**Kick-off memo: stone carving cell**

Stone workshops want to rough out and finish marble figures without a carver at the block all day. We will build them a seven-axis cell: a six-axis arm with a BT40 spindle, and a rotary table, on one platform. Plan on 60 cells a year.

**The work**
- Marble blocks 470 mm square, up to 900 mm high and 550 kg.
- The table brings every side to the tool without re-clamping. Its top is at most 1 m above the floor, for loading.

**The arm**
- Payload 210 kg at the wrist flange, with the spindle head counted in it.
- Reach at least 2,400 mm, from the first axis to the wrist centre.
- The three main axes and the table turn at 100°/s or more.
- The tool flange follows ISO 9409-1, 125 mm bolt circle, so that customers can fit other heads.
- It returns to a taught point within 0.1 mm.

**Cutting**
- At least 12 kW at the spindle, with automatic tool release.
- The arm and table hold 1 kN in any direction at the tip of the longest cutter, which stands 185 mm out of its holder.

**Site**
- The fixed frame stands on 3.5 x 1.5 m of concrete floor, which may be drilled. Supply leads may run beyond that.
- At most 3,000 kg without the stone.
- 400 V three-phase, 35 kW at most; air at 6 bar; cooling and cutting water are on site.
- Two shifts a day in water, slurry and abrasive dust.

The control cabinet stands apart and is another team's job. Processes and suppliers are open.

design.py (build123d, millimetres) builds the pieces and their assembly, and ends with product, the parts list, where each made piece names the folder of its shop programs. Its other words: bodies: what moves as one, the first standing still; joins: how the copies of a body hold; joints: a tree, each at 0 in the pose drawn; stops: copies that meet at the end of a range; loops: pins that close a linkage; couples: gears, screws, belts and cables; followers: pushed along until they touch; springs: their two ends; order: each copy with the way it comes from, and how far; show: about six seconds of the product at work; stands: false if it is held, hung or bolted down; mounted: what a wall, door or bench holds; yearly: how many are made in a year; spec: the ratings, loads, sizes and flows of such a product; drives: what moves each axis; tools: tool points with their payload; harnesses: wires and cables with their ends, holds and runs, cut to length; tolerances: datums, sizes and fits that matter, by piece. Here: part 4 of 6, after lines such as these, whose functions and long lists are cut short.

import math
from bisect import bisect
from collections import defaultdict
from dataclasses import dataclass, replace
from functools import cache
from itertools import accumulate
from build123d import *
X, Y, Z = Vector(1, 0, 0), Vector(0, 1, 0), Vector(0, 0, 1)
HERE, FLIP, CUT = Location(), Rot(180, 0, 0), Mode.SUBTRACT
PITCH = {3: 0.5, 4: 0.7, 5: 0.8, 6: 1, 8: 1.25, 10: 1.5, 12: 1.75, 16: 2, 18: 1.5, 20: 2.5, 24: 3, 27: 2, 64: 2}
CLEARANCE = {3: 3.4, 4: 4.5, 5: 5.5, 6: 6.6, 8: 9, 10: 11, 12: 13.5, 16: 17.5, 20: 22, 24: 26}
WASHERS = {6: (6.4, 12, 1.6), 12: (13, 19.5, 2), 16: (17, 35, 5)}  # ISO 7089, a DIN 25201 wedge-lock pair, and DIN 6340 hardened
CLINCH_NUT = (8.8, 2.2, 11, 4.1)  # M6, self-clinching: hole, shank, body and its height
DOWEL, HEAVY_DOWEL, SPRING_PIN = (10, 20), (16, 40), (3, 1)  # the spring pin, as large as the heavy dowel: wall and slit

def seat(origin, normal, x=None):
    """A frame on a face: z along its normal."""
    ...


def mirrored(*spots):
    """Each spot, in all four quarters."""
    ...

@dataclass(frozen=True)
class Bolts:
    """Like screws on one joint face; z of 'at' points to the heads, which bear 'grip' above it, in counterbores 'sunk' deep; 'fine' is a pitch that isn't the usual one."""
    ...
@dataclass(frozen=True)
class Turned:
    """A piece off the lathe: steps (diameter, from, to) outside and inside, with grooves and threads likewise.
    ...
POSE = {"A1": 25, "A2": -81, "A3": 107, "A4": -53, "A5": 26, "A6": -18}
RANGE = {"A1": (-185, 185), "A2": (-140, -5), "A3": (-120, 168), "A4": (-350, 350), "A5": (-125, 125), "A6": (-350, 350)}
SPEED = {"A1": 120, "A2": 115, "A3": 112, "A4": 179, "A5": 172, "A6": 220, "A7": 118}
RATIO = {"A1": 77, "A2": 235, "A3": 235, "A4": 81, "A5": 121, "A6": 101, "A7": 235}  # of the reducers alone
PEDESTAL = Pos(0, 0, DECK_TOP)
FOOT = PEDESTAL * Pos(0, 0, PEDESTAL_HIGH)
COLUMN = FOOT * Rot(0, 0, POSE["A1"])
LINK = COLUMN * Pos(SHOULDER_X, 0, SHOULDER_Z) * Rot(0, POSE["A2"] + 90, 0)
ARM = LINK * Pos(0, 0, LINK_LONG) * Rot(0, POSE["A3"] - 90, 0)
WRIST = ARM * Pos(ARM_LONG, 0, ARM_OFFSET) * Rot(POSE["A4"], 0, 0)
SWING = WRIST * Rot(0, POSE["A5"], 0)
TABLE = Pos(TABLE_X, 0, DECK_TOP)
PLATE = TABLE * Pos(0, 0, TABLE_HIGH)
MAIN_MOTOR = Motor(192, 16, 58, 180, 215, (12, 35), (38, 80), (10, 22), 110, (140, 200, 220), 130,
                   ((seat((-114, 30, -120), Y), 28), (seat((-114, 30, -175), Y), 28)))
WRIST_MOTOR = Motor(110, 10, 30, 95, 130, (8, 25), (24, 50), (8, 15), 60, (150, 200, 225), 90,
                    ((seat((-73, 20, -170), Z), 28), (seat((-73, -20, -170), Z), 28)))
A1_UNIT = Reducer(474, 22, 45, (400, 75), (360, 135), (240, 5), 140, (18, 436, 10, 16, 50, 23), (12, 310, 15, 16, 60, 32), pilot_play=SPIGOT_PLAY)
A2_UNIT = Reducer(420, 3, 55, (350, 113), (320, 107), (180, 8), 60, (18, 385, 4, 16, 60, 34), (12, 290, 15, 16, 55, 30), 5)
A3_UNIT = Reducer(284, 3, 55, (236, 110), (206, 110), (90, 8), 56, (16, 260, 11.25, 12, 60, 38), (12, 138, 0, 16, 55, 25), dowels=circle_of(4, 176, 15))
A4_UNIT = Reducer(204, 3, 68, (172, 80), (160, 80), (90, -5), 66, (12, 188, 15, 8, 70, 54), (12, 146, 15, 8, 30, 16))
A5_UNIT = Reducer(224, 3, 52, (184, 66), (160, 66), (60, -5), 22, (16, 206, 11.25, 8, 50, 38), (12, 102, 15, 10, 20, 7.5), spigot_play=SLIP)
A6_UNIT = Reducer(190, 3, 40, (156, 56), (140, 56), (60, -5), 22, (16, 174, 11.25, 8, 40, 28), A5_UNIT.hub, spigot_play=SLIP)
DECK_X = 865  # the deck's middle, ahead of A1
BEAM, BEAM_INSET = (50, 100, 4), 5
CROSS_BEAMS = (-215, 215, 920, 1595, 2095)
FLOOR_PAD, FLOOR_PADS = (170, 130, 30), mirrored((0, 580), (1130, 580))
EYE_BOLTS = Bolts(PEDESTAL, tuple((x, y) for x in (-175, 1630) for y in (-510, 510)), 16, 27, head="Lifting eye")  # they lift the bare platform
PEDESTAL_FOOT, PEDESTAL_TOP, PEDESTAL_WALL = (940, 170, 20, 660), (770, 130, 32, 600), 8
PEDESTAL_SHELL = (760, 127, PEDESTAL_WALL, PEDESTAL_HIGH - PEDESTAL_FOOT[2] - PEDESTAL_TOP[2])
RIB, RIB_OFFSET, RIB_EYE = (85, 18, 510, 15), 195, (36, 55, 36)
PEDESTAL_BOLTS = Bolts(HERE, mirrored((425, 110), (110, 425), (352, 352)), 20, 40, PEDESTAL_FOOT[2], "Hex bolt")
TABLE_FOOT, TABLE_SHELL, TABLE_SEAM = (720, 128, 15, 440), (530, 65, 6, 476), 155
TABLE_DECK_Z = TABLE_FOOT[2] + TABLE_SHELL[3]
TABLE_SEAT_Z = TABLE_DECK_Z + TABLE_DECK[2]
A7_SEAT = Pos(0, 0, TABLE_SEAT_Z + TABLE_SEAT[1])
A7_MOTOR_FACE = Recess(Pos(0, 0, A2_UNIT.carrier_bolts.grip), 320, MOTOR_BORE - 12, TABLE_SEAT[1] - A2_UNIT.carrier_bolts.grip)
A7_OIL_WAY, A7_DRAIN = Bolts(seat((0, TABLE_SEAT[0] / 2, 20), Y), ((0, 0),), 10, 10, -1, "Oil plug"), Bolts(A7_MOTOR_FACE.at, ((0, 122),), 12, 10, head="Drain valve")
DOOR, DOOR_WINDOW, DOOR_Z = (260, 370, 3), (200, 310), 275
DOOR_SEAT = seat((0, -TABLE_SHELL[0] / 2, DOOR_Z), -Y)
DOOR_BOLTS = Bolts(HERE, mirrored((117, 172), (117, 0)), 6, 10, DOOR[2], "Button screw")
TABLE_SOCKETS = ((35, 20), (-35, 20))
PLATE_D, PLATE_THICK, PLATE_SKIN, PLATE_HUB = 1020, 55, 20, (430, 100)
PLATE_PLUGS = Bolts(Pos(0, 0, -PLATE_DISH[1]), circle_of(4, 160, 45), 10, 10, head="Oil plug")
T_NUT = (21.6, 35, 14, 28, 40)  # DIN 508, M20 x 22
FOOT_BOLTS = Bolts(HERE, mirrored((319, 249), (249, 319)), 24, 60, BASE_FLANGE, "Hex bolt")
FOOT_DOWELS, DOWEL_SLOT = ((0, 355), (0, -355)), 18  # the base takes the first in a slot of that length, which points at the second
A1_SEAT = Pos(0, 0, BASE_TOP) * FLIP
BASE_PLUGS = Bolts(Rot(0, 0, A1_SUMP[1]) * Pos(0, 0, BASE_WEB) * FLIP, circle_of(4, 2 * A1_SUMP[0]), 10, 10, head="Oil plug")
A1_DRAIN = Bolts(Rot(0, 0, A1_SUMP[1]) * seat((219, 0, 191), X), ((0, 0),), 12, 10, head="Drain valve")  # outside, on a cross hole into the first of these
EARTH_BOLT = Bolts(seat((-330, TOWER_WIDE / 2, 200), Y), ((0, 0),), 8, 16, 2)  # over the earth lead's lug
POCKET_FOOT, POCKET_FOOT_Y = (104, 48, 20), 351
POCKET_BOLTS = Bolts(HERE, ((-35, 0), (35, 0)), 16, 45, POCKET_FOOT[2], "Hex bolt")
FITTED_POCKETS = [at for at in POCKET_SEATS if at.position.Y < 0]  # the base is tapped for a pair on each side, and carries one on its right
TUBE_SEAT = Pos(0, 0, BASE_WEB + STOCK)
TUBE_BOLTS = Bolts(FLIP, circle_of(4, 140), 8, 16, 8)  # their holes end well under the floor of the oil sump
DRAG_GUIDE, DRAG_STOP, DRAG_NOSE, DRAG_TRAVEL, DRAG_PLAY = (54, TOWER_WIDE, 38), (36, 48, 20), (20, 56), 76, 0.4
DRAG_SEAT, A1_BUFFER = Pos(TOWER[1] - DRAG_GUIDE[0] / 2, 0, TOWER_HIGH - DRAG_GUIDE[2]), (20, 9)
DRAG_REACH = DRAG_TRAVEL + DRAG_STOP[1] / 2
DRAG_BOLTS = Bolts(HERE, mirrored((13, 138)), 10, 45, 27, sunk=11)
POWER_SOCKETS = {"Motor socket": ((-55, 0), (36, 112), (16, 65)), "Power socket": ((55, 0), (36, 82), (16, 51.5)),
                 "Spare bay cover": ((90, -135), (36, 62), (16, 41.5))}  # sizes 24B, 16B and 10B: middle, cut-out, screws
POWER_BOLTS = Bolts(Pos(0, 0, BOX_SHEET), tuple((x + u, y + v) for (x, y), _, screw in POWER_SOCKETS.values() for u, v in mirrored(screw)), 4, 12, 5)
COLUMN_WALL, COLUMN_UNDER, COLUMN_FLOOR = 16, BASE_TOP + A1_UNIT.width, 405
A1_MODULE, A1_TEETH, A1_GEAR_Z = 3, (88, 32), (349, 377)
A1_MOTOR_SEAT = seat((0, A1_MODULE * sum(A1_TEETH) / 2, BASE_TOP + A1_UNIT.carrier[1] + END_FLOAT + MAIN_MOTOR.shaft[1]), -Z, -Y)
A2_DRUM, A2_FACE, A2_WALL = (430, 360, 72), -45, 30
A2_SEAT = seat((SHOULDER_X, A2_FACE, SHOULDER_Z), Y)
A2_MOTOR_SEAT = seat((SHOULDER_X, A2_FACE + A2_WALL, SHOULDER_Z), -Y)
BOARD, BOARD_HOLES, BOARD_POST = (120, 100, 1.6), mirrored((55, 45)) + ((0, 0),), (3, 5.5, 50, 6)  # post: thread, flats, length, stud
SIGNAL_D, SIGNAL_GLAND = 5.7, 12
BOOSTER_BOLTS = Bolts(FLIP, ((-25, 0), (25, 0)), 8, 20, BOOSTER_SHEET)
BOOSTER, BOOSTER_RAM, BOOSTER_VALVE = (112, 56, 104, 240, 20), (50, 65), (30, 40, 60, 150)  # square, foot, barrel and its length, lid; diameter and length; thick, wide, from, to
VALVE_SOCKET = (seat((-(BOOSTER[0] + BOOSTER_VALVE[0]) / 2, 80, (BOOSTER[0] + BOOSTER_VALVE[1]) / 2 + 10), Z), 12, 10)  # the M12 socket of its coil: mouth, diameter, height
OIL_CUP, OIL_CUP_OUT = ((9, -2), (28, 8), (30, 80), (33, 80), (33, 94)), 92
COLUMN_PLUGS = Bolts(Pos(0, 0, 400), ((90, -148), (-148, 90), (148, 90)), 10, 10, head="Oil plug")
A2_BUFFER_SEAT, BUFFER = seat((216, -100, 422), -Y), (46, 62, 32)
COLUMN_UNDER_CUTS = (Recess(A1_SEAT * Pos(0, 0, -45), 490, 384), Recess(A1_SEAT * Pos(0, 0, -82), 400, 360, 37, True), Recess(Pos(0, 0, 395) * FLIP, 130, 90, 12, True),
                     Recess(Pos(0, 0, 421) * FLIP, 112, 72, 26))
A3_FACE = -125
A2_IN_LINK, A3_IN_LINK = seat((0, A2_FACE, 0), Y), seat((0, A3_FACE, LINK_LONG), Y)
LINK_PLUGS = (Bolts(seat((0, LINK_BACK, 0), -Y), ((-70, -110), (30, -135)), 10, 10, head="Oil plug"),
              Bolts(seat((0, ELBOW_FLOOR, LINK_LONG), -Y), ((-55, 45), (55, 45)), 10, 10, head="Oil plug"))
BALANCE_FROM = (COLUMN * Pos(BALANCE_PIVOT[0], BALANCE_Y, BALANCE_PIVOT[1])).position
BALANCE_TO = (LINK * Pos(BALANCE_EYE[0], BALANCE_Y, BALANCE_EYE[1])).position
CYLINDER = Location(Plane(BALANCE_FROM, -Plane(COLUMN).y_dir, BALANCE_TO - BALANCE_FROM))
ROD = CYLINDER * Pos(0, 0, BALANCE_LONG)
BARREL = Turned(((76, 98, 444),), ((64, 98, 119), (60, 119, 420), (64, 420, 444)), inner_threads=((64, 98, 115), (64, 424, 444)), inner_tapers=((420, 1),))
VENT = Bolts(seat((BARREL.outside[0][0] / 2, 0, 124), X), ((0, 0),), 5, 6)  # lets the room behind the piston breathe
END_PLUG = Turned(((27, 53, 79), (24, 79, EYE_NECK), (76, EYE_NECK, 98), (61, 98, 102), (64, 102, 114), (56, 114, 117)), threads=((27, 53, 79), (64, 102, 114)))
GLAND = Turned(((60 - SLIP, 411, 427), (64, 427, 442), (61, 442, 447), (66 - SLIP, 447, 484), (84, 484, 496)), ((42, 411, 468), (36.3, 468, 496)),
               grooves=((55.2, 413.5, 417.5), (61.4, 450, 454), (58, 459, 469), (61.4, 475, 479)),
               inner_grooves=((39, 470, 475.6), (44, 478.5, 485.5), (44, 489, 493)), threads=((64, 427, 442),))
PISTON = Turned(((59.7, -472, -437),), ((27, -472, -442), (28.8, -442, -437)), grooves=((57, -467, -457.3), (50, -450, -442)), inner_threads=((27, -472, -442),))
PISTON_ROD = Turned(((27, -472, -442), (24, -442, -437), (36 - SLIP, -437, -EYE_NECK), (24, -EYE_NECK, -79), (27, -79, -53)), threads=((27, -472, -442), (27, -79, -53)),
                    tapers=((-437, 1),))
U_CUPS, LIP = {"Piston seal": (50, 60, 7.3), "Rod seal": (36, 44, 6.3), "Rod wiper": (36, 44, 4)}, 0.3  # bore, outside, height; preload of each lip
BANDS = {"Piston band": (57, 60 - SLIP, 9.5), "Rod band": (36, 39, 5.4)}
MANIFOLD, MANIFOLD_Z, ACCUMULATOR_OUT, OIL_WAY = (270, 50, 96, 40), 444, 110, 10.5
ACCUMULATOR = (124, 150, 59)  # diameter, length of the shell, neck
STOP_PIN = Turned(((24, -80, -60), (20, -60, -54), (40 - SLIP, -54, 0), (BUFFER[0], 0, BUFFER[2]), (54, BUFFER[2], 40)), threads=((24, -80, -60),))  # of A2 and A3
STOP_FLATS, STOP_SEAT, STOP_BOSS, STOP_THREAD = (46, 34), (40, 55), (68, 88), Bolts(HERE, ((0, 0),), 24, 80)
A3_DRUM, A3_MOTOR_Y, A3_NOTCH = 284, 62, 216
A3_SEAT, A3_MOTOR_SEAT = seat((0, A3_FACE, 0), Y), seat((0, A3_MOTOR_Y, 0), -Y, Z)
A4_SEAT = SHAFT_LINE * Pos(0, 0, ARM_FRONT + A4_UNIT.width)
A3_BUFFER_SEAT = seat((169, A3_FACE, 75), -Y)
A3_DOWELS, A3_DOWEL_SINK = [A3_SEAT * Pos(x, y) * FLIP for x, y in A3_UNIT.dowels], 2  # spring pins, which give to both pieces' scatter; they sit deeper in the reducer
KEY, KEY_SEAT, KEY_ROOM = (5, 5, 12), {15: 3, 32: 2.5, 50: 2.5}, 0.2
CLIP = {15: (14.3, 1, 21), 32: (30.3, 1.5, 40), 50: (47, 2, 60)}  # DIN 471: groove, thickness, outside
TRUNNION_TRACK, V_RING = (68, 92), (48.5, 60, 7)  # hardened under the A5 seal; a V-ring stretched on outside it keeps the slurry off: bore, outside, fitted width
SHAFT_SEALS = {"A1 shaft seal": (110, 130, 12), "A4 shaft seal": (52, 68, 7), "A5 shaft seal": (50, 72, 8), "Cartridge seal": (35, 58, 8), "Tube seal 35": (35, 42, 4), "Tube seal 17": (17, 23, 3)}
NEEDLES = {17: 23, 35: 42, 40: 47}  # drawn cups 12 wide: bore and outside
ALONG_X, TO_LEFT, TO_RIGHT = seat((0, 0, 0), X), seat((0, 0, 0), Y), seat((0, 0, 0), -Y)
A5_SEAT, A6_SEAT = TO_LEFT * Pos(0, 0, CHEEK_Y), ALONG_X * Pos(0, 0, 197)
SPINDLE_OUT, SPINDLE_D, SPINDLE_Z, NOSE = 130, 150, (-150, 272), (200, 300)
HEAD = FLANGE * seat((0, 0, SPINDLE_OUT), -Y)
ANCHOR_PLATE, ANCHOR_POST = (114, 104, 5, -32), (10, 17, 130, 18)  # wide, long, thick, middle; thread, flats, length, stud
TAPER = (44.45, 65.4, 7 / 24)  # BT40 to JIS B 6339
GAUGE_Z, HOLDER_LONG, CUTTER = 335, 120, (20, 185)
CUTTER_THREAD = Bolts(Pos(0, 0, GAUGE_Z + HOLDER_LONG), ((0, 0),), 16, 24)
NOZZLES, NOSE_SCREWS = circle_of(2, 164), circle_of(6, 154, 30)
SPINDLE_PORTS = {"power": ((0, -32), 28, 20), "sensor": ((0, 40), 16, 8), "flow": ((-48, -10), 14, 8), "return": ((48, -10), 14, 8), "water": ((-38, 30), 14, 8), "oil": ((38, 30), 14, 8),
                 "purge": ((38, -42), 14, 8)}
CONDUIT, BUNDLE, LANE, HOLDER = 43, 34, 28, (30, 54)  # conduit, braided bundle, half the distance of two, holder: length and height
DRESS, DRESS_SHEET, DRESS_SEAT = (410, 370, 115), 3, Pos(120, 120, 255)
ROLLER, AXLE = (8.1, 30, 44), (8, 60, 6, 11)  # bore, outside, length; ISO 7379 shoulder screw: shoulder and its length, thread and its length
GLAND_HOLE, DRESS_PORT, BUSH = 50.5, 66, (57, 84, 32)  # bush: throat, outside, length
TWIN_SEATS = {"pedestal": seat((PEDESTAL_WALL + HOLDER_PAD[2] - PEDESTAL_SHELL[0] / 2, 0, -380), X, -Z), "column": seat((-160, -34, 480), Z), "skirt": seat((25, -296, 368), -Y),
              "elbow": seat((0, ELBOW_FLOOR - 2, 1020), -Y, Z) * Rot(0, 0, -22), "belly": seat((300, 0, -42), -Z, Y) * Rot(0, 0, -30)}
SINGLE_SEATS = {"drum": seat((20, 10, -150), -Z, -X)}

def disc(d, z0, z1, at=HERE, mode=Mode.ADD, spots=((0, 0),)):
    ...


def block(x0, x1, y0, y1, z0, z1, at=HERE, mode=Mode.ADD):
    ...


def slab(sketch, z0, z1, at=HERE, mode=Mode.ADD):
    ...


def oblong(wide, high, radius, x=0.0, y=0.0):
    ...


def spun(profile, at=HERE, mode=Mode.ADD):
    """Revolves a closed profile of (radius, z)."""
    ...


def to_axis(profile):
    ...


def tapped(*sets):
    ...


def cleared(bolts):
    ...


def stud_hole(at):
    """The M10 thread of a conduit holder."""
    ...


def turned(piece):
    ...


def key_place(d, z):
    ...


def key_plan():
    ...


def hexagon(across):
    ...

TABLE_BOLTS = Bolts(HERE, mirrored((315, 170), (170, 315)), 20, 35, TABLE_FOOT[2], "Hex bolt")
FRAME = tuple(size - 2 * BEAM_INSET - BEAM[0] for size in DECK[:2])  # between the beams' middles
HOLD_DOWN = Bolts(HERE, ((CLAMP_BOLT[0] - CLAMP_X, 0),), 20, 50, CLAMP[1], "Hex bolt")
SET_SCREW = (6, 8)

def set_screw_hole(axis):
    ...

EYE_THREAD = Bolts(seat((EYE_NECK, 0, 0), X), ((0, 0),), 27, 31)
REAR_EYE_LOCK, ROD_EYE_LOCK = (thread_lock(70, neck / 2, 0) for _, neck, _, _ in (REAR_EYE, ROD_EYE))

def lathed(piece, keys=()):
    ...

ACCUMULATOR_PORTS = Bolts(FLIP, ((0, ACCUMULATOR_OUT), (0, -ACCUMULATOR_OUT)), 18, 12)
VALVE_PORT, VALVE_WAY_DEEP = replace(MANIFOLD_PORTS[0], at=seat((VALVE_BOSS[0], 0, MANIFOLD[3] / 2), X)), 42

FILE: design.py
def sleeve(bore, d, wide):
    with BuildPart() as ring:
        disc(d, 0, wide)
        disc(bore, 0, wide, mode=CUT)
    return ring.part


def guide_band(bore, d, wide):
    with BuildPart() as band:
        add(sleeve(bore, d, wide))
        block(0, d, -1, 1, 0, wide, mode=CUT)
    return band.part


def needle_bearing(bore):
    return sleeve(bore, NEEDLES[bore], 12)


def shaft_seal(name):
    """It opens toward +z."""
    bore, d, wide = SHAFT_SEALS[name]
    inner, outer, t = bore / 2, d / 2, min(1, wide / 8)
    with BuildPart() as seal:
        spun([(inner + t, 0), (outer, 0), (outer, wide), (outer - 2 * t, wide), (outer - 2 * t, 2 * t), (inner + 3 * t, 2 * t), (inner + 3 * t, wide - t), (inner, wide - t), (inner, wide - 3 * t)])
    return seal.part


def u_cup(bore, d, high):
    """A lip seal that opens toward +z, with its lips as they spring."""
    inner, outer = bore / 2, d / 2
    with BuildPart() as seal:
        spun([(inner, 0), (outer, 0), (outer, high / 2), (outer + LIP, high - 0.6), (outer - 0.9, high), ((inner + outer) / 2, high / 2), (inner + 0.9, high), (inner - LIP, high - 0.6), (inner, high / 2)])
    return seal.part


def make_v_ring():
    """Its lip is bent back as fitted, and lies on z = 0."""
    inner, outer, wide = V_RING[0] / 2, V_RING[1] / 2, V_RING[2]
    with BuildPart() as ring:
        spun([(inner, wide), (inner, 2), (outer - 0.8, 0), (outer, 0), (outer, 0.6), (inner + 1.8, 2.4), (outer, 2.8), (outer - 1.5, wide)])
    return ring.part


def o_ring(bore, cord):
    with BuildPart() as ring:
        Torus((bore + cord) / 2, cord / 2)
    return ring.part


def circlip(d):
    groove, thick, outside = CLIP[d]
    with BuildPart() as clip:
        add(sleeve(groove, outside, thick))
        block(-outside, 0, -1, 1, 0, thick, mode=CUT)
    return clip.part


def make_key():
    with BuildPart() as key:
        slab(key_plan(), 0, KEY[1])
    return key.part


def dowel(d, long):
    return lathed(Turned(((d, 0, long),)))


def make_spring_pin():
    (d, long), (wall, slit) = HEAVY_DOWEL, SPRING_PIN
    with BuildPart() as pin:
        turned(Turned(((d, 0, long),), ((d - 2 * wall, 0, long),)))
        block(0, d, -slit / 2, slit / 2, 0, long, mode=CUT)
    return pin.part


def cap_screw(d, length):
    head, key = {3: (5.5, 2.5), 4: (7, 3), 5: (8.5, 4), 6: (10, 5), 8: (13, 6), 10: (16, 8), 12: (18, 10), 16: (24, 14)}[d]
    with BuildPart() as screw:
        spun(to_axis([(d / 2, -length), (d / 2, 0), (head / 2, 0), (head / 2, d)]))
        slab(hexagon(key), 0.45 * d, d, mode=CUT)
    return screw.part


def hex_bolt(d, length):
    with BuildPart() as bolt:
        disc(d, -length, 0)
        slab(hexagon(1.5 * d), 0, 0.625 * d)
    return bolt.part


def button_screw(d, length):
    head = {5: 9.5, 6: 10.5}[d]
    with BuildPart() as screw:
        spun(to_axis([(d / 2, -length), (d / 2, 0), (head / 2, 0), (head / 2, 0.15 * d), (0.4 * d, 0.55 * d)]))
        slab(hexagon(d - 2), 0.2 * d, d, mode=CUT)
    return screw.part


def set_screw(d, length):
    with BuildPart() as screw:
        disc(d, -length, 0)
        slab(hexagon(d / 2), -0.4 * length, 0, mode=CUT)
    return screw.part


def make_shoulder_screw():
    d, long, thread, tail = AXLE
    with BuildPart() as screw:
        spun(to_axis([(thread / 2, -long - tail), (thread / 2, -long), (d / 2, -long), (d / 2, 0), (6.5, 0), (6.5, 5.5)]))
        slab(hexagon(4), 2.2, 5.5, mode=CUT)
    return screw.part


def make_tapping_screw():
    with BuildPart() as screw:
        spun(to_axis([(0.3, -9.5), (1.45, -7.2), (1.45, 0), (2.75, 0), (2.75, 1.4), (1.8, 2.4)]))
    return screw.part


def make_lifting_eye():
    """DIN 580, M16."""
    with BuildPart() as part:
        spun(to_axis([(8, -EYE_BOLTS.length), (8, 0), (17.5, 0), (17.5, 6), (10, 13)]))
        with Locations(Pos(0, 0, 34) * TO_LEFT):
            Torus(24.5, 7)
    return part.part


def make_hose_bush():
    """A flared bush that snaps into the dress tray and keeps the conduit off the sheet's edge."""
    neck, throat, rim, long = DRESS_PORT / 2, BUSH[0] / 2, BUSH[1] / 2, BUSH[2]
    with BuildPart() as bush:
        with BuildSketch(Plane.XZ):
            with BuildLine():
                flare = ThreePointArc((neck - 0.6, -9), (throat, 7), (rim - 4, long))
                Polyline(flare @ 1, (rim, long), (rim, 0), (neck, 0), (neck, -DRESS_SHEET), (neck + 0.6, -DRESS_SHEET), flare @ 0)
            make_face()
        revolve(axis=Axis.Z)
    return bush.part


def make_breather():
    with BuildPart() as breather:
        disc(VENT.d, -VENT.length, 0)
        slab(hexagon(8), 0, 5)
    return breather.part


def make_clinch_nut():
    hole, shank, body, high = CLINCH_NUT
    return lathed(Turned(((body, -high, 0), (hole, 0, shank)), ((6, -high, shank),)))


def make_accumulator():
    d, long, neck = ACCUMULATOR
    with BuildPart() as part:
        disc(d, neck, neck + long)
        fillet(part.edges().filter_by(GeomType.CIRCLE), d / 2 - 8)
        slab(hexagon(32), 0, 16)
        disc(28, 16, neck + long + 10)
        disc(ACCUMULATOR_PORTS.d, -ACCUMULATOR_PORTS.length, 0)
    return part.part


def port_fitting(d, long):
    """A gauge, a valve or a plug on an M12 stem."""
    with BuildPart() as part:
        disc(12, -10, 0)
        slab(hexagon(19), 0, 8)
        disc(d, 8, long)
    return part.part


def make_booster():
    """Stands beside its plate, y up: oil ram, foot, air barrel and lid on four tie rods, with the solenoid valve at its side and the oil cup behind."""
    (square, foot, barrel, long, lid), (thick, wide, *valve) = BOOSTER, BOOSTER_VALVE
    upright, top = seat((0, 0, square / 2), Y), foot / 2 + long
    with BuildPart() as booster:
        for z0, z1 in ((-foot / 2, foot / 2), (top, top + lid)):
            slab(oblong(square, square, 8), z0, z1, upright)
        disc(barrel, 0, top, upright)
        disc(10, 0, top + lid + 7, upright, spots=mirrored((45, 45)))
        disc(BOOSTER_RAM[0], -foot / 2 - BOOSTER_RAM[1], 0, upright)
        block(-square / 2 - thick, 0, -wide / 2, wide / 2, *valve, upright)
        disc(VALVE_SOCKET[1], -VALVE_SOCKET[2], 0, VALVE_SOCKET[0])
        block(-10, 10, -OIL_CUP_OUT - 10, 0, OIL_CUP[0][1] - 18, OIL_CUP[0][1], upright)
        spun(to_axis(OIL_CUP), upright * Pos(0, -OIL_CUP_OUT))
        tapped(BOOSTER_BOLTS)
    return booster.part


def holder(lanes, bore=CONDUIT, bundle=CONDUIT):
    """A conduit holder on one M10 screw; the conduits run along x."""
    long, high = HOLDER[0], HOLDER[1] + bore - CONDUIT
    left, right = min(-14, min(lanes) - bore / 2 - 6), max(lanes) + bore / 2 + 6
    with BuildPart() as part:
        slab(oblong(right - left, high, 6, (left + right) / 2, high / 2), -long / 2, long / 2, ALONG_X)
        for y, size in zip(lanes, (bore, bundle)):
            disc(size, -long, long, ALONG_X, CUT, [(y, high / 2)])
        cleared(replace(stud_hole(HERE), sunk=high - HOLDER[1]))
    return part.part


def heavy_socket(piece):
    _, (wide, high), screw = POWER_SOCKETS[piece]
    with BuildPart() as socket:
        slab(oblong(wide + 9, high + 32, 4), 0, POWER_BOLTS.grip)
        slab(oblong(wide + 7, high + 10, 5), 0, 28)
        slab(oblong(wide - 2, high - 2, 3), -12, 0)
        disc(CLEARANCE[POWER_BOLTS.d], 0, POWER_BOLTS.grip, mode=CUT, spots=mirrored(screw))
    return socket.part


def make_spare_bay_cover():
    """An empty housing, with its lid and the lid's latch."""
    _, (wide, high), _ = POWER_SOCKETS["Spare bay cover"]
    with BuildPart() as cover:
        add(heavy_socket("Spare bay cover"))
        slab(oblong(wide + 11, high + 12, 6), 24, 38)
        slab(oblong(wide + 19, high - 24, 3), 10, 41)
    return cover.part


def bulkhead(thread, d, long, inner, bore=0):
    """A socket or fitting that a lock nut holds in a panel."""
    with BuildPart() as part:
        disc(thread, -inner, 0)
        slab(hexagon(d + 2), 0, 6)
        disc(d, 6, long)
        if bore:
            disc(bore, -inner, long, mode=CUT)
    return part.part


def nut(thread, high=5):
    with BuildPart() as part:
        slab(hexagon({4: 7, 6: 10, 12: 15}.get(thread, thread + 6)), 0, high)
        disc(thread, 0, high, mode=CUT)
    return part.part


def make_lock_nut():
    """ISO 7040, M6."""
    with BuildPart() as part:
        add(nut(6, 5.2))
        spun([(3, 5.2), (4.7, 5.2), (4, 7), (3, 7)])
    return part.part


def post(d, flats, long, stud):
    with BuildPart() as part:
        slab(hexagon(flats), 0, long)
        disc(d, -stud, 0)
        disc(d, long - 2 * d, long, mode=CUT)
    return part.part


def spindle_shaft(play):
    return [(20 + play, -120 - play), (20 + play, -60 - play), (42 + play, -60 - play), (42 + play, 160 + play), (32 + play, 160 + play), (32 + play, GAUGE_Z + play)]


def make_spindle_body():
    with BuildPart() as spindle:
        spun(to_axis([(SPINDLE_D / 2, SPINDLE_Z[0]), (SPINDLE_D / 2, SPINDLE_Z[1]), (NOSE[0] / 2, SPINDLE_Z[1]), (NOSE[0] / 2, NOSE[1] - 3), (NOSE[0] / 2 - 3, NOSE[1]),
                      (58, NOSE[1]), (54, GAUGE_Z - 10)]))
        spun(to_axis(spindle_shaft(0.1)), mode=CUT)
        disc(30, NOSE[1] - 20, NOSE[1], mode=CUT, spots=NOSE_SCREWS)
        disc(18, NOSE[1] - 20, NOSE[1] - 8, spots=NOSE_SCREWS)
        for x, y in NOSE_SCREWS:
            slab(hexagon(10), -14, -8, Pos(x, y, NOSE[1]), CUT)
        tapped(NOZZLE_PORTS)
        for place, d, high in SPINDLE_PORTS.values():
            disc(d, SPINDLE_Z[0] - high, SPINDLE_Z[0], spots=[place])
    return spindle.part


NOZZLE_PORTS = Bolts(Pos(0, 0, NOSE[1]), NOZZLES, 10, 8)


def taper_line():
    gauge, long, slope = TAPER
    return [(7.5, GAUGE_Z - long - 30), (7.5, GAUGE_Z - long), ((gauge - long * slope) / 2, GAUGE_Z - long), (gauge / 2, GAUGE_Z)]


def drive_dogs(play, mode):
    for side in (1, -1):
        block(side * (23 - 4 * play), side * (31 + 10 * play), -8 - play, 8 + play, GAUGE_Z, GAUGE_Z + 10 + 10 * play, mode=mode)


def make_spindle_rotor():
    with BuildPart() as rotor:
        spun(to_axis(spindle_shaft(0)))
        spun(to_axis(taper_line()), mode=CUT)
        drive_dogs(0, Mode.ADD)
    return rotor.part


def make_tool_holder():
    z = GAUGE_Z
    with BuildPart() as part:
        spun(to_axis([*taper_line(), (TAPER[0] / 2, z + 2), (31.5, z + 2), (31.5, z + 12), (27, z + 15), (27, z + 18), (31.5, z + 21), (31.5, z + 27), (21, z + 27),
                      (21, z + HOLDER_LONG - 25), (25, z + HOLDER_LONG - 25), (25, z + HOLDER_LONG - 4), (20, z + HOLDER_LONG)]))
        drive_dogs(0.1, CUT)
        tapped(CUTTER_THREAD)
    return part.part


def make_cutter():
    with BuildPart() as cutter:
        spun(to_axis([(CUTTER_THREAD.d / 2, -CUTTER_THREAD.length), (CUTTER_THREAD.d / 2, 0), (CUTTER[0] / 2, 0), (CUTTER[0] / 2, CUTTER[1] - 100), (4, CUTTER[1])]))
        fillet(cutter.edges().group_by(Axis.Z)[-1], 3.5)
    return cutter.part


def make_water_nozzle():
    """A jointed hose that leans toward the tool, which lies on -x."""
    with BuildPart() as nozzle:
        disc(NOZZLE_PORTS.d, -NOZZLE_PORTS.length, 0)
        slab(hexagon(16), 0, 10)
        beads = [point for k in range(5) for point in ((5, 14 * k), (8, 14 * k + 5), (8, 14 * k + 9))]
        spun(to_axis([*beads, (5, 70), (2.5, 92)]), Pos(0, 0, 8) * Rot(0, -14, 0))
    return nozzle.part


# ================================================================ bill of pieces
ORANGE, BLACK, GREY, STEEL = "#ee5a24 paint", "#26272c paint", "#a9a8a6 paint", "steel"
S235, IRON, CRMO, ALU, DC01 = "mild steel S235", "ductile iron", "alloy steel 42CrMo4", "aluminium 6061-T6", "steel DC01"

MADE = [
    (S235, GREY, "Deck"), (S235, "#707374 paint", "Side beam", "End beam", "Cross beam", "Floor pad"),
    (S235, BLACK, "Pedestal foot", "Pedestal shell", "Pedestal rib", "Pedestal top"),
    (S235, ORANGE, "Table foot", "Table shell", "Table door shell", "Table door", "Table socket door", "Table deck", "Table skirt", "Table seat"),
    ("cast iron", "#cfcfcb paint", "Table plate"), (S235, "#6d5f55 paint", "Clamp angle", "Clamp gusset"), ("beech", "beech", "Batten"),
    (IRON, "#38393c paint", "Base"), (S235, "#c4c6c8 paint", "Fork pocket", "Fork pocket foot", "Booster plate"), (ALU, "aluminium", "Spindle bracket", "Saddle", "Saddle cap"),
    ("steel C45", "blackened steel", "Cable tube"), ("steel C45", "#38393c paint", "Drag stop guide"), (CRMO, "blackened steel", "Drag stop"), ("rubber NBR", "black rubber", "A1 buffer", "A5 buffer"),
    (DC01, BLACK, "Connector box"), (S235, BLACK, "Box frame"), (DC01, "#77787a paint", "Connector panel"), ("rubber EPDM", "black rubber", "Box gasket", "Panel gasket", "Resolver gasket"),
    (IRON, ORANGE, "Column", "Link arm", "Wrist body", "Swing housing"), ("aluminium A356", ORANGE, "Forearm"),
    (CRMO, STEEL, "A1 pinion", "A4 pinion", "A5 pinion", "A6 pinion", "A4 gear", "A5 gear", "A6 gear", "Ear gear", "Cross shaft"),
    (CRMO, "blackened steel", "Pivot pin", "Stop pin"),
    ("steel C45", STEEL, "A4 shaft", "A5 shaft", "A6 shaft", "A5 pinion shaft", "A6 pinion shaft"), ("steel C45", "chrome", "Trunnion"), ("steel C45", STEEL, "Tool flange", "Piston"), (CRMO, "chrome", "Piston rod"),
    ("steel C45", BLACK, "Rear eye", "Rod eye", "End plug", "Gland", "Manifold"), ("structural steel S355", BLACK, "Barrel"), ("stainless steel 304", "stainless steel", "Eye cover"),
    ("aluminium A356", BLACK, "Resolver box"), ("stainless steel 304", "stainless steel", "Resolver floor", "Retractor rod", "Anchor plate"), ("PA12", "black plastic", "Retractor slide"),
    ("spring steel", "zinc steel", "Retractor spring"), ("FR4", "green", "Resolver board"), (ALU, BLACK, "Motor plate"), ("aluminium 5052-H32", BLACK, "Dress tray", "Dress cover"),
    ("aluminium 7075-T6", "aluminium", "Pinion cartridge"), ("steel C45", ORANGE, "Drive cheek"), (ALU, ORANGE, "Cheek cover", "Ear cover"),
    ("steel C45", STEEL, "A5 steady ring"), (DC01, ORANGE, "Shroud"), (S235, BLACK, "Pedestal door shell", "Pedestal door", "Holder pad"), (CRMO, "blackened steel", "Rod pin"),
    ("acetal (POM)", "white plastic", "Retractor roller"), ("PA12", ORANGE, "Rear cap", "Front cap", "Rear cap back"),
]
PIECES = {name: {"folder": name.lower().replace(" ", "_"), "material": material, "finish": finish} for material, finish, *names in MADE for name in names}


def buy(kind, grams, finish=STEEL, material="steel"):
    """A bought part or unit: its pieces, each with its mass."""
    for name, mass in grams.items():
        PIECES[name] = {"bought": kind, "finish": finish, "material": material, "grams": mass}


def thread(piece, male, d, start, end, pitch=None):
    PIECES[piece].setdefault("threads", []).append({"male": male, "d": d, "pitch": pitch or PITCH[d], "from": list(start), "to": list(end)})


def has_threads(piece, bolts):
    for top, floor in zip(bolts.places(), bolts.places(-bolts.tap_depth)):
        thread(piece, False, bolts.d, top.position, floor.position)


buy("AC servo motor 400 V 4.9 kW 27 Nm 18 A 5000 rpm with 24 V brake and resolver",
    {"Main motor stator": 14500, "Main motor rotor": 6500, "Main motor brake": 3500, "Main motor resolver": 500}, BLACK)
buy("AC servo motor 400 V 2.7 kW 11 Nm 10 A 6000 rpm with 24 V brake and resolver",
    {"Wrist motor stator": 5200, "Wrist motor rotor": 2200, "Wrist motor brake": 1200, "Wrist motor resolver": 300}, BLACK)
buy("hollow cycloidal reducer, 77:1, 4900 Nm, with main bearings and seals", {"A1 reducer case": 18000, "A1 reducer carrier": 82000, "A1 centre gear": 12000})
buy("cycloidal reducer, 235:1, 7000 Nm, with main bearings and seals", {"Large reducer case": 30000, "Large reducer carrier": 58000, "Large reducer input": 2100})
buy("cycloidal reducer, 235:1, 4900 Nm, with main bearings and seals", {"A3 reducer case": 16000, "A3 reducer carrier": 26000, "A3 reducer input": 4500})
buy("hollow cycloidal reducer, 81:1, 1400 Nm, with main bearings and seals", {"A4 reducer case": 6400, "A4 reducer carrier": 9000, "A4 input sleeve": 1500})
buy("cycloidal reducer, 121:1, 1400 Nm, with main bearings and seals", {"A5 reducer case": 7300, "A5 reducer carrier": 9400, "A5 reducer input": 200})
buy("cycloidal reducer, 101:1, 900 Nm, with main bearings and seals", {"A6 reducer case": 3900, "A6 reducer carrier": 6200, "A6 reducer input": 170})
# Each mitre gear's hub is ground to its measured mounting distance, which sets the backlash
buy("lapped zerol mitre gear, module 2.5, 30 teeth, hardened, bore 32", {"A5 bevel pinion": 330})
buy("lapped zerol mitre gear, module 2.5, 30 teeth, hardened, bore 15", {"A5 bevel wheel": 280})
buy("lapped zerol mitre gear, module 2.5, 18 teeth, hardened, bore 15", {"A6 bevel gear": 90})
buy("electrospindle motor 380 V 15 kW 18000 rpm, BT40, water cooled, with drawbar, release piston, sensors and its M16 tool cone",
    {"Spindle body": 38000, "Spindle rotor": 12000, "Tool holder": 1900}, "stainless steel")
buy("diamond taper cutter 20 x 185, M16 shank", {"Cutter": 380})
buy("jointed coolant nozzle M10", {"Water nozzle": 25}, "#d9772e plastic", "acetal (POM)")
buy("diaphragm accumulator 0.9 l 330 bar, nitrogen, M18 x 1.5 stud with its seal", {"Accumulator": 3800}, BLACK)
buy("pressure gauge 40, 400 bar, M12 x 1.5, with its seal", {"Pressure gauge": 90}, "stainless steel")
buy("filling valve M12 x 1.5 with rupture disc 320 bar, with its seal", {"Filling valve": 30}, "stainless steel")
buy("screw plug M12 x 1.5, 400 bar, with its seal", {"Port plug": 25}, "zinc steel")
buy("oil drain valve M12 with its seal, hose nipple and cap", {"Drain valve": 45}, "zinc steel")
buy("air over oil tool release booster, bore 100, 6 bar, with its normally closed 3/2 solenoid valve 24 V 2 W and surge suppressor", {"Booster": 6500}, "aluminium", "aluminium")
buy("rubber buffer sleeve 46 x 62 x 32, 90 Shore A", {"Stop buffer": 52}, "black rubber", "rubber")
buy("sintered breather M5", {"Breather": 3}, "brass", "brass")
buy("self-clinching nut M6 with knurled shank", {"Clinch nut": 3}, "zinc steel")
thread("Clinch nut", False, 6, Z * -CLINCH_NUT[3], Z * CLINCH_NUT[1])
buy("DIN 580 lifting eye bolt M16", {"Lifting eye": 280}, "zinc steel")
buy("DIN 508 T-slot nut M20 x 22", {"T-nut": 170}, "blackened steel")
buy("ISO 7379 shoulder screw 8 x 60, M6, stainless", {"Shoulder screw": 31}, "stainless steel", "stainless steel 304")
thread("Shoulder screw", True, AXLE[2], Z * -AXLE[1], Z * -(AXLE[1] + AXLE[3]))
buy("DIN 6885 parallel key 5 x 5 x 12", {"Key": 2})
buy("twin conduit clamp NW32", {"Twin holder": 110}, "black plastic", "PA6")
buy("twin conduit clamp NW32 with one reducing insert", {"Bundle holder": 110}, "black plastic", "PA6")
buy("conduit clamp NW32", {"Single holder": 70}, "black plastic", "PA6")
buy("flared snap-in conduit bush for a 66 hole", {"Hose bush": 90}, "black plastic", "PA6")
buy("conduit slide guide NW32", {"Hose guide": 70}, "black plastic", "PA6")
buy("rubber buffer ring 28 x 13 for a 16 rod", {"Retractor buffer": 11}, "black rubber", "rubber")
buy("heavy-duty modular bulkhead socket 24B, 500 V: six modules, each of 3 x 40 A and then 4 x 10 A (contacts 1 to 42), and an earth rail with six terminals (43 to 48)",
    {"Motor socket": 420}, "#8c8f92 paint", "aluminium")
buy("heavy-duty bulkhead socket 16B, 500 V 40 A", {"Power socket": 260}, "#8c8f92 paint", "aluminium")
buy("empty heavy-duty bulkhead housing 10B with its lid", {"Spare bay cover": 190}, "#8c8f92 paint", "aluminium")
buy("EMC cable gland M12, IP68", {"Cable gland": 14}, "nickel", "brass")
for name, (d, _, long, stud), mass in (("Board post", BOARD_POST, 10), ("Anchor post", ANCHOR_POST, 250)):
    buy(f"hexagon spacer M{d} x {long}, male and female", {name: mass}, "zinc steel")
    thread(name, True, d, Z * 0, Z * -stud)
    thread(name, False, d, Z * long, Z * (long - 2 * d))
buy("M23 panel socket 630 V", {"Round socket": 70}, "nickel", "brass")
buy("bulkhead push-in fitting 8 mm, M14", {"Hose fitting": 30}, "nickel", "brass")
buy("conduit gland NW32, M50", {"Conduit gland": 60}, "black plastic", "PA6")
for size, mass in ((SIGNAL_GLAND, 3), (14, 8), (20, 12), (50, 30)):
    buy(f"lock nut M{size} x 1.5", {f"Lock nut M{size}": mass}, "nickel", "brass")
    thread(f"Lock nut M{size}", False, size, Z * 0, Z * 5, 1.5)
for size in CLIP:
    buy(f"DIN 471 circlip {size}", {f"Circlip {size}": size // 6}, "blackened steel", "spring steel")
    PIECES[f"Circlip {size}"]["flexible"] = True
# The ball bearings have C3 clearance, most of which their tight seats take up
for code, mass in (("6003", 39), ("6007", 156), ("6010", 261), ("6803", 9), ("6908", 111), ("5008", 540)):
    buy("sealed cylindrical roller bearing SL04 5008" if code == "5008" else f"ball bearing {code}-2RS C3", {f"Bearing {code} inner ring": mass // 3, f"Bearing {code} outer ring": 2 * mass // 3})
for bore, mass in zip(NEEDLES, (12, 27, 30)):
    buy(f"needle roller bearing HK{bore}12", {f"Needle bearing {bore}": mass})
for (name, size), mass in zip(SHAFT_SEALS.items(), (70, 18, 25, 20, 3, 1)):
    buy("radial shaft seal {} x {} x {} FKM".format(*size), {name: mass}, "black rubber", "rubber FKM")
buy("V-ring face seal V-50A FKM", {"V-ring": 6}, "black rubber", "rubber FKM")
for name, (bore, d, high) in U_CUPS.items():
    buy(f"polyurethane {'wiper lip' if 'wiper' in name else '400 bar U-cup lip'} seal {bore} x {d} x {high}", {name: 4}, "#2f6fb0 plastic", "TPU")
for name, (bore, d, wide) in BANDS.items():
    buy(f"split guide band {d:.0f} x {wide} x 1.5, bronze-filled PTFE", {name: 5}, "#6b5233 plastic", "PTFE")
    PIECES[name]["flexible"] = True
O_RINGS = {"Barrel seal": (55, 3), "Gland seal": (61, 3), "Neck seal": (24, 3)}
for name, (bore, cord) in O_RINGS.items():
    buy(f"O-ring {bore} x {cord} NBR 90", {name: 2}, "black rubber", "rubber NBR")
buy("marble block, the work", {"Stone": 275000}, "#ecebe6 paint", "marble")
PIECES["Stone"]["prop"] = True
PIECES |= {"Oil plug": {"bought": "ISO4026 M10x10"}, "Set screw": {"bought": "ISO4026 M6x8"}, "Dowel": {"bought": "ISO2338 10x20"}, "Heavy dowel": {"bought": "ISO2338 16x40"},
           **{f"Nut M{d}": {"bought": f"ISO4032 M{d}"} for d in (4, 6)}, "Lock nut M6": {"bought": "ISO7040 M6"}, "Tapping screw": {"bought": "TAPPING 2.9x9.5"}}
PIECES["Washer M6"] = {"bought": "ISO7089 M6"}
buy("ISO 7093 wide washer 6.4 x 18 x 1.6", {"Wide washer M6": 3}, "zinc steel")
buy("DIN 25201 wedge-lock washer pair 13 x 19.5 x 2", {"Washer M12": 3}, "zinc steel")
buy("DIN 6340 hardened washer 17 x 35 x 5", {"Washer M16": 29}, "blackened steel")
buy("ISO 8752 heavy slotted spring pin 16 x 40", {"Spring pin": 37}, "blackened steel", "spring steel")
for name, unit in (("A1", A1_UNIT), ("Large", A2_UNIT), ("A3", A3_UNIT), ("A4", A4_UNIT), ("A5", A5_UNIT), ("A6", A6_UNIT)):
    PIECES[f"{name} reducer case"]["finish"] = ORANGE
    has_threads(f"{name} reducer carrier", unit.carrier_bolts)
has_threads("Booster", BOOSTER_BOLTS)
has_threads("Spindle body", NOZZLE_PORTS)
has_threads("Tool holder", CUTTER_THREAD)
thread("T-nut", False, HOLD_DOWN.d, Z * (T_NUT[3] - T_NUT[2]), Z * -T_NUT[2])
for name, d, long, pitch in (("Cutter", 16, 24, 2), ("Lifting eye", EYE_BOLTS.d, EYE_BOLTS.length, 2), ("Breather", VENT.d, VENT.length, 0.8), ("Accumulator", 18, 12, 1.5),
                             *((name, 12, 10, VALVE_PORT.pitch) for name in ("Pressure gauge", "Filling valve", "Port plug")), ("Drain valve", 12, 10, 1.75),
                             ("Water nozzle", 10, 8, 1.5), ("Round socket", 20, 12, 1.5), ("Hose fitting", 14, 16, 1.5), ("Conduit gland", 50, 16, 1.5), ("Cable gland", SIGNAL_GLAND, 9, 1.5)):
    thread(name, True, d, Z * 0, Z * -long, pitch)
for name, piece in (("Stop pin", STOP_PIN), ("Barrel", BARREL), ("End plug", END_PLUG), ("Gland", GLAND), ("Piston", PISTON), ("Piston rod", PISTON_ROD)):
    for male, cut in ((True, piece.threads), (False, piece.inner_threads)):
        for d, z0, z1 in cut:
            thread(name, male, d, Z * z0, Z * z1)
for name, bolts in (("Rear eye", EYE_THREAD), ("Rod eye", EYE_THREAD), ("Column", STOP_THREAD.on(A2_BUFFER_SEAT)), ("Forearm", STOP_THREAD.on(A3_BUFFER_SEAT))):
    has_threads(name, bolts)

# ================================================================ fitting: places, bodies, joins and order
# Screws of reducers, motors and the foot are class 12.9, torqued and thread-locked; oil plugs and flange faces take sealant; neither is listed
# All gears run in ISO VG 150 oil, in closed rooms with plugs; the wrist's rooms are a third full. The fills are left out
PLACES, BODIES = defaultdict(list), defaultdict(list, frame=[])
JOINS, JOINTS, STOPS, COUPLES, DRIVES, ORDER = [], [], [], [], [], []


def up(at):
    return Plane(at).z_dir


def copy(piece, body, at):
    PLACES[piece].append(at)
    BODIES[body].append(f"{piece}-{len(PLACES[piece])}")
    return BODIES[body][-1]


def join(how, first, *others):
    JOINS.extend([first, other, how] for other in others)


def hinge(name, on, moves, at, **more):
    if name in RANGE:
        more["range"] = [end - POSE[name] for end in RANGE[name]]
    JOINTS.append({"name": name, "type": "hinge", "on": on, "moves": moves, "at": list(at.position), "axis": list(up(at)), **more})


def couple(follows, drive, ratio, follower, driver, **more):
    COUPLES.append({"follows": follows, "drive": drive, "ratio": ratio, "between": [follower, driver], **more})


class Bench:
    """A sub-assembly that is built aside."""

    def __init__(self, name, steps=None):
        self.name, self.steps = name, [] if steps is None else steps

    def put(self, names, way=Z, travel=300):
        names = [names] if isinstance(names, str) else list(names)
        self.steps.append({"put": names, **({"path": [list(move) for move in way]} if isinstance(way, list) else {"from": list(way), "travel": travel})})
        return names

    def fit(self, piece, body, at, way=None, travel=300):
        return self.put(copy(piece, body, at), way or up(at), travel)[0]

    def take(self, other, way=Z, travel=500):
        ORDER.append({"group": other.name, "steps": other.steps})
        self.put("@" + other.name, way, travel)

    def screw(self, bolts, body, frame, then=None, radial=False):
        """Screws that lie under an overhang come in sideways: from 'then', or each along its radius."""
        if bolts.washer:
            self.put([copy(f"Washer M{bolts.d}", body, at) for at in bolts.on(frame).places(bolts.grip)], up(frame * bolts.at), bolts.length)
            bolts = replace(bolts, grip=bolts.grip + WASHERS[bolts.d][2])
        standard = {"Cap screw": "ISO4762", "Hex bolt": "ISO4017", "Button screw": "ISO7380"}.get(bolts.head)
        size, face = f"M{bolts.d}x{bolts.length}", frame * bolts.at
        piece = f"{bolts.head} {size}" if standard else bolts.head
        PIECES.setdefault(piece, {"bought": f"{standard} {size}"})
        names = [copy(piece, body, at) for at in bolts.on(frame).places(bolts.grip)]
        if not (then or radial):
            return self.put(names, up(face), bolts.length + 5)
        for name, at in zip(names, bolts.on(frame).places()):
            self.put(name, [up(face) * (bolts.length + bolts.sunk + 2), (then or (at.position - face.position).normalized()) * 400])
        return names

    def set_screw(self, hole, body, frame):
        self.fit("Set screw", body, frame * hole.at * Pos(0, 0, SET_SCREW[1] + 1 - hole.length), travel=40)

    def bearing(self, code, inner, outer, at, way, travel=200):
        return self.put([copy(f"Bearing {code} inner ring", inner, at), copy(f"Bearing {code} outer ring", outer, at)], way, travel)

    def key(self, body, frame, size, then=None, lift=6):
        at = frame * key_place(*size)
        return self.fit("Key", body, at, [up(at) * lift, then] if then else up(at), 40)

    def clip(self, d, body, at, way):
        return self.fit(f"Circlip {d}", body, at, way, 100)

    def stop(self, axis, body, at):
        pin = Bench(f"{axis} stop")
        pin.fit("Stop pin", body, at)
        pin.fit("Stop buffer", body, at, -up(at), 100)
        self.take(pin, up(at), 300)

    def clinch(self, sheet, bolts, body, frame, thick):
        for at in bolts.on(frame).places(-thick):
            middle = frame.position.project_to_plane(Plane(at.position, z_dir=up(frame))) - at.position
            join("press", sheet, self.fit("Clinch nut", body, at, [up(at) * -8, middle, up(frame) * 150]))

    def bulkhead(self, piece, size, body, at, wall):
        part = self.fit(piece, body, at, travel=60)
        self.fit(f"Lock nut M{size}", body, at * Pos(0, 0, -wall - 5), -up(at), 30)
        return part


MOTORS = {}


def motor(bench, axis, kind, on, at, rated, peak, turn=0.0):
    """Puts a motor on the bench, and lists it as its axis' drive."""
    stator, brake, resolver = (copy(f"{kind} motor {part}", on, at) for part in ("stator", "brake", "resolver"))
    rotor = copy(f"{kind} motor rotor", f"{axis} rotor", at * Rot(0, 0, turn))
    bench.put([stator, rotor, brake, resolver], -up(at))
    hinge(f"{axis} rotor", on, f"{axis} rotor", at * Pos(0, 0, -60))
    DRIVES.append({"joint": axis, "by": [stator, rotor], "rated": rated, "peak": peak, "speed": SPEED[axis], "brake": True})
    MOTORS[axis] = (MAIN_MOTOR if kind == "Main" else WRIST_MOTOR, at, stator, brake)


def geared_motor(axis, kind, on, at, rated, peak, turn):
    bench = Bench(f"{axis} motor")
    motor(bench, axis, kind, on, at, rated, peak, turn)
    shaft = at * Rot(0, 0, turn)
    gear = bench.fit(f"{axis} pinion", f"{axis} rotor", shaft, travel=120)
    bench.set_screw(set_screw_hole(axis), f"{axis} rotor", shaft)
    return bench, gear


def reducer(bench, names, bodies, at, way, turn=HERE, spin=HERE):
    """Case, carrier and input as one unit; 'turn' and 'spin' place the last two."""
    places = (at, at if turn is HERE else turn, at if spin is HERE else spin)
    return bench.put([copy(*each) for each in zip(names, bodies, places)], way, 1500)


LARGE_REDUCER = ("Large reducer case", "Large reducer carrier", "Large reducer input")
LEFT, AHEAD = up(COLUMN * TO_LEFT), up(ARM * ALONG_X)
# A1, A2, A3 and A5 meet buffers 1 to 3 degrees past their ranges
hinge("A1", "frame", "column", FOOT * Pos(0, 0, COLUMN_UNDER))
hinge("A2", "column", "link", LINK * A2_IN_LINK * Pos(0, 0, -A2_UNIT.width))
hinge("A3", "link", "forearm", ARM * A3_SEAT * Pos(0, 0, -A3_UNIT.width))
hinge("A4", "forearm", "wrist", ARM * A4_SEAT * Pos(0, 0, -40))
hinge("A5", "wrist", "swing", WRIST * A5_SEAT * Pos(0, 0, -25))
hinge("A6", "swing", "flange", SWING * A6_SEAT * Pos(0, 0, -25))
hinge("A7", "frame", "table", PLATE * Pos(0, 0, -PLATE_HUB[1]))
hinge("spindle", "flange", "tool", HEAD)
cell = Bench("cell", ORDER)

# Platform: MIG fillet welds throughout
platform = Bench("platform")
middle = Pos(DECK_X, 0, FLOOR_PAD[2] + BEAM[1] / 2)
deck = platform.fit("Deck", "frame", PEDESTAL)
sides = platform.put([copy("Side beam", "frame", middle * Rot(0, 0, a) * Pos(0, -FRAME[1] / 2)) for a in (0, 180)], -Z)
ends = platform.put([copy("End beam", "frame", middle * Rot(0, 0, a) * Pos(0, -FRAME[0] / 2)) for a in (90, 270)], -Z)
ends = ends + platform.put([copy("Cross beam", "frame", middle * Pos(x - DECK_X, 0) * Rot(0, 0, 90)) for x in CROSS_BEAMS], -Z)
join("weld", deck, *sides, *ends)
ANCHORED = platform.put([copy("Floor pad", "frame", Pos(DECK_X + x, y) * Rot(0, 0, 180 * (y < 0))) for x, y in FLOOR_PADS], -Z)
for name, (x, y) in zip(ANCHORED, FLOOR_PADS):
    join("weld", sides[y > 0], name)
for name in sides:
    join("weld", name, *ends)
cell.take(platform)
cell.screw(EYE_BOLTS, "frame", HERE)


def welded_tube(bench, foot, shells, lid, at, low, high):
    """A foot plate, four quarter shells and a lid, MIG welded."""
    plate = bench.fit(foot, "frame", at)
    walls = [bench.fit(piece, "frame", at * Pos(0, 0, low) * Rot(0, 0, 90 * k)) for k, piece in enumerate(shells)]
    top = bench.fit(lid, "frame", at * Pos(0, 0, low + high))
    for wall, neighbour in zip(walls, walls[1:] + walls[:1]):
        join("weld", wall, plate, top, neighbour)
    return plate, walls, top


# Pedestal
pedestal = Bench("pedestal")
plate, walls, crown = welded_tube(pedestal, "Pedestal foot", ["Pedestal shell"] * 2 + ["Pedestal door shell", "Pedestal shell"], "Pedestal top", PEDESTAL, PEDESTAL_FOOT[2], PEDESTAL_SHELL[3])
for k, wall in enumerate(walls):
    for x in (-RIB_OFFSET, RIB_OFFSET):
        at = PEDESTAL * Rot(0, 0, 90 * k) * seat((x, -PEDESTAL_SHELL[0] / 2, PEDESTAL_FOOT[2]), -X, -Y)
        join("weld", pedestal.fit("Pedestal rib", "frame", at, Plane(at).x_dir), plate, wall)
join("weld", pedestal.fit("Holder pad", "frame", FOOT * TWIN_SEATS["pedestal"], [X * 350, Y * 600]), walls[3])
cell.take(pedestal)
cell.screw(PEDESTAL_BOLTS, "frame", PEDESTAL)

# Rotary table
housing, table, turntable = Bench("table housing"), Bench("rotary table"), Bench("table top")
_, _, lid = welded_tube(housing, "Table foot", ["Table door shell", "Table shell"] * 2, "Table deck", TABLE, TABLE_FOOT[2], TABLE_SHELL[3])
join("weld", lid, housing.fit("Table seat", "frame", TABLE * A7_SEAT * FLIP, Z), housing.fit("Table skirt", "frame", TABLE * Pos(0, 0, TABLE_DECK_Z) * Rot(0, 0, -40)))
turntable.fit("Table plate", "table", PLATE)
a7 = TABLE * A7_SEAT * FLIP
case, _, shaft = reducer(turntable, LARGE_REDUCER, ("table", "frame", "A7 rotor"), a7, -Z)
couple("A7 rotor", "A7", -RATIO["A7"], shaft, case, unit=True)
turntable.screw(A2_UNIT.case_bolts, "table", a7)
turntable.screw(PLATE_PLUGS, "table", PLATE)
table.take(housing)
table.screw(A7_OIL_WAY, "frame", a7)
table.screw(A7_DRAIN, "frame", a7)
table.take(turntable)
table.screw(A2_UNIT.carrier_bolts, "frame", a7)
a7_motor = TABLE * Pos(0, 0, TABLE_SEAT_Z + A7_MOTOR_FACE.high)
motor(table, "A7", "Main", "frame", a7_motor, 5400, 16000)
table.screw(MAIN_MOTOR.bolts, "frame", a7_motor * FLIP)
cell.take(table)
cell.screw(TABLE_BOLTS, "frame", TABLE, radial=True)
REAR_DOOR = TABLE * Rot(0, 0, 180) * DOOR_SEAT
door = Bench("socket door")
door.fit("Table socket door", "frame", REAR_DOOR)
TABLE_PLUGS = [(door.bulkhead("Round socket", 20, "frame", at := REAR_DOOR * Pos(x, y, DOOR[2]), DOOR[2]), at) for x, y in TABLE_SOCKETS]
cell.take(door, Y)
cell.screw(DOOR_BOLTS, "frame", REAR_DOOR)
cell.fit("Table door", "frame", TABLE * DOOR_SEAT)
cell.screw(DOOR_BOLTS, "frame", TABLE * DOOR_SEAT)

# A1: column, reducer and base are bolted together from below, then set on the pedestal
foot = Bench("foot")
column = foot.fit("Column", "column", COLUMN)
join("press", foot.fit("A1 shaft seal", "column", COLUMN * COLUMN_UNDER_CUTS[2].at), column)
_, carrier, centre = reducer(foot, ("A1 reducer case", "A1 reducer carrier", "A1 centre gear"), ("column", "frame", "A1 gear"), COLUMN * A1_SEAT, -Z, FOOT * A1_SEAT)
hinge("A1 gear", "column", "A1 gear", FOOT * Pos(0, 0, COLUMN_UNDER + 50))
couple("A1 gear", "A1", RATIO["A1"], centre, carrier, unit=True)
foot.screw(A1_UNIT.case_bolts, "column", COLUMN * A1_SEAT)
foot.fit("Base", "frame", FOOT, -Z, 500)
foot.screw(A1_UNIT.carrier_bolts, "frame", FOOT * A1_SEAT)
foot.fit("Cable tube", "frame", FOOT * TUBE_SEAT, -Z, 450)
foot.screw(TUBE_BOLTS, "frame", FOOT * TUBE_SEAT)
foot.screw(BASE_PLUGS, "frame", FOOT)
foot.screw(A1_DRAIN, "frame", FOOT)
EARTH_SCREW, = foot.screw(EARTH_BOLT, "frame", FOOT)
foot.screw(COLUMN_PLUGS, "column", COLUMN)
HOLDERS = {}


def conduit_holder(bench, name, body, frame, then=None):
    at = frame * (TWIN_SEATS | SINGLE_SEATS)[name]
    piece = "Bundle holder" if name in ("pedestal", "column") else "Twin holder" if name in TWIN_SEATS else "Single holder"
    HOLDERS[name] = (bench.fit(piece, body, at, then and [up(at) * 5, then * 400]), at)
    bench.screw(stud_hole(HERE), body, at, then)


conduit_holder(cell, "pedestal", "frame", FOOT, X * 0.8 + Z * 1.2)
conduit_holder(foot, "column", "column", COLUMN)
conduit_holder(foot, "skirt", "column", COLUMN)
foot.stop("A2", "column", COLUMN * A2_BUFFER_SEAT)
join("press", crown, *cell.put([copy("Heavy dowel", "frame", FOOT * Pos(x, y, -HEAVY_DOWEL[1] / 2)) for x, y in FOOT_DOWELS]))
cell.take(foot)
cell.screw(FOOT_BOLTS, "frame", FOOT, radial=True)
drag = Bench("drag stop")
guide = drag.fit("Drag stop guide", "frame", FOOT * DRAG_SEAT)
buffers = drag.put([copy("A1 buffer", "frame", FOOT * DRAG_SEAT * Pos(0, s * (DRAG_REACH + A1_BUFFER[0] / 2))) for s in (1, -1)], -Z)
join("glue", guide, *buffers)
slider = drag.fit("Drag stop", "drag stop", FOOT * DRAG_SEAT, -Z)
cell.take(drag, [Z * 42, X * -200])
cell.screw(DRAG_BOLTS, "frame", FOOT * DRAG_SEAT, -X)
JOINTS.append({"name": "A1 drag", "type": "slide", "on": "frame", "moves": "drag stop", "at": list((FOOT * DRAG_SEAT * Pos(0, 0, DRAG_STOP[2] / 2)).position), "axis": list(Y),
               "range": [-DRAG_TRAVEL, DRAG_TRAVEL]})
STOPS += [{"joint": "A1 drag", "at": s * DRAG_TRAVEL, "between": [slider, buffer]} for s, buffer in zip((1, -1), buffers)]
FOLLOWERS = [{"joint": "A1 drag", "between": [slider, column], "pushed": True}]
for k, at in enumerate(FITTED_POCKETS, 1):
    pocket = Bench(f"fork pocket {k}")
    join("weld", pocket.fit("Fork pocket foot", "frame", FOOT * at), pocket.fit("Fork pocket", "frame", FOOT * at * Pos(0, 0, POCKET_FOOT[2]) * ALONG_X, Z))
    cell.take(pocket, Plane(at).y_dir)
    cell.screw(POCKET_BOLTS, "frame", FOOT * at)
bench, gear = geared_motor("A1", "Main", "column", COLUMN * A1_MOTOR_SEAT, 4850, 12250, 180 / A1_TEETH[1])
couple("A1 rotor", "A1 gear", A1_TEETH[0] / A1_TEETH[1], gear, centre)
cell.take(bench)
cell.screw(MAIN_MOTOR.bolts, "column", COLUMN * A1_MOTOR_SEAT * FLIP)

# Link arm with both its reducers, and the A2 motor
link = Bench("link arm")
link.fit("Link arm", "link", LINK)
a2_motor, a3_motor = COLUMN * A2_MOTOR_SEAT, ARM * A3_MOTOR_SEAT
case, _, shaft = reducer(link, LARGE_REDUCER, ("link", "column", "A2 rotor"), LINK * A2_IN_LINK, LEFT, COLUMN * A2_SEAT, a2_motor * Pos(0, 0, A2_WALL) * FLIP)
couple("A2 rotor", "A2", RATIO["A2"], shaft, case, unit=True)
link.screw(A2_UNIT.case_bolts, "link", LINK * A2_IN_LINK)
elbow = Bench("A3 reducer")
_, carrier, shaft = reducer(elbow, ("A3 reducer case", "A3 reducer carrier", "A3 reducer input"), ("link", "forearm", "A3 rotor"), LINK * A3_IN_LINK, LEFT,
                            ARM * A3_SEAT, a3_motor * Pos(0, 0, A3_MOTOR_Y - A3_FACE) * FLIP)
couple("A3 rotor", "A3", -RATIO["A3"], shaft, carrier, unit=True)
join("press", carrier, *elbow.put([copy("Spring pin", "forearm", ARM * at * Pos(0, 0, A3_DOWEL_SINK - HEAVY_DOWEL[1] / 2)) for at in A3_DOWELS], LEFT))
link.take(elbow, LEFT)
link.screw(A3_UNIT.case_bolts, "link", LINK * A3_IN_LINK)
for plugs in LINK_PLUGS:
    link.screw(plugs, "link", LINK)
conduit_holder(link, "elbow", "link", LINK, up(LINK) * 0.6 - LEFT)
cell.take(link, -LEFT)
cell.screw(A2_UNIT.carrier_bolts, "column", COLUMN * A2_SEAT)
motor(cell, "A2", "Main", "column", a2_motor, 5400, 16000)
cell.screw(MAIN_MOTOR.bolts, "column", a2_motor * FLIP)

# Counterbalance
rod, head, barrel, balance = Bench("piston rod"), Bench("cylinder head"), Bench("barrel"), Bench("counterbalance")
rear, front = seat(BALANCE_FROM, -LEFT, up(ROD)), seat(BALANCE_TO, -LEFT, -up(ROD))
head.fit("Gland", "cylinder", CYLINDER)
band, cup, wiper = GLAND.inner_grooves
for piece, at in (("Rod band", Pos(0, 0, band[1])), ("Rod seal", Pos(0, 0, cup[2]) * FLIP), ("Rod wiper", Pos(0, 0, wiper[1]))):
    head.fit(piece, "cylinder", CYLINDER * at, up(ROD))
for _, z0, z1 in GLAND.grooves[::-2]:
    head.fit("Gland seal", "cylinder", CYLINDER * Pos(0, 0, (z0 + z1) / 2), -up(ROD))
head.fit("Barrel seal", "cylinder", CYLINDER * Pos(0, 0, sum(GLAND.grooves[0][1:]) / 2), -up(ROD))
manifold = CYLINDER * Pos(0, 0, MANIFOLD_Z)
head.fit("Manifold", "cylinder", manifold, -up(ROD))
stem, rod_eye = rod.fit("Piston rod", "rod", ROD), rod.fit("Rod eye", "rod", front, up(ROD))
rod.set_screw(ROD_EYE_LOCK, "rod", front)
rod.take(head, -up(ROD))
rod.fit("Neck seal", "rod", ROD * Pos(0, 0, sum(PISTON.inside[1][1:]) / 2), -up(ROD))

piston = rod.fit("Piston", "rod", ROD, -up(ROD))
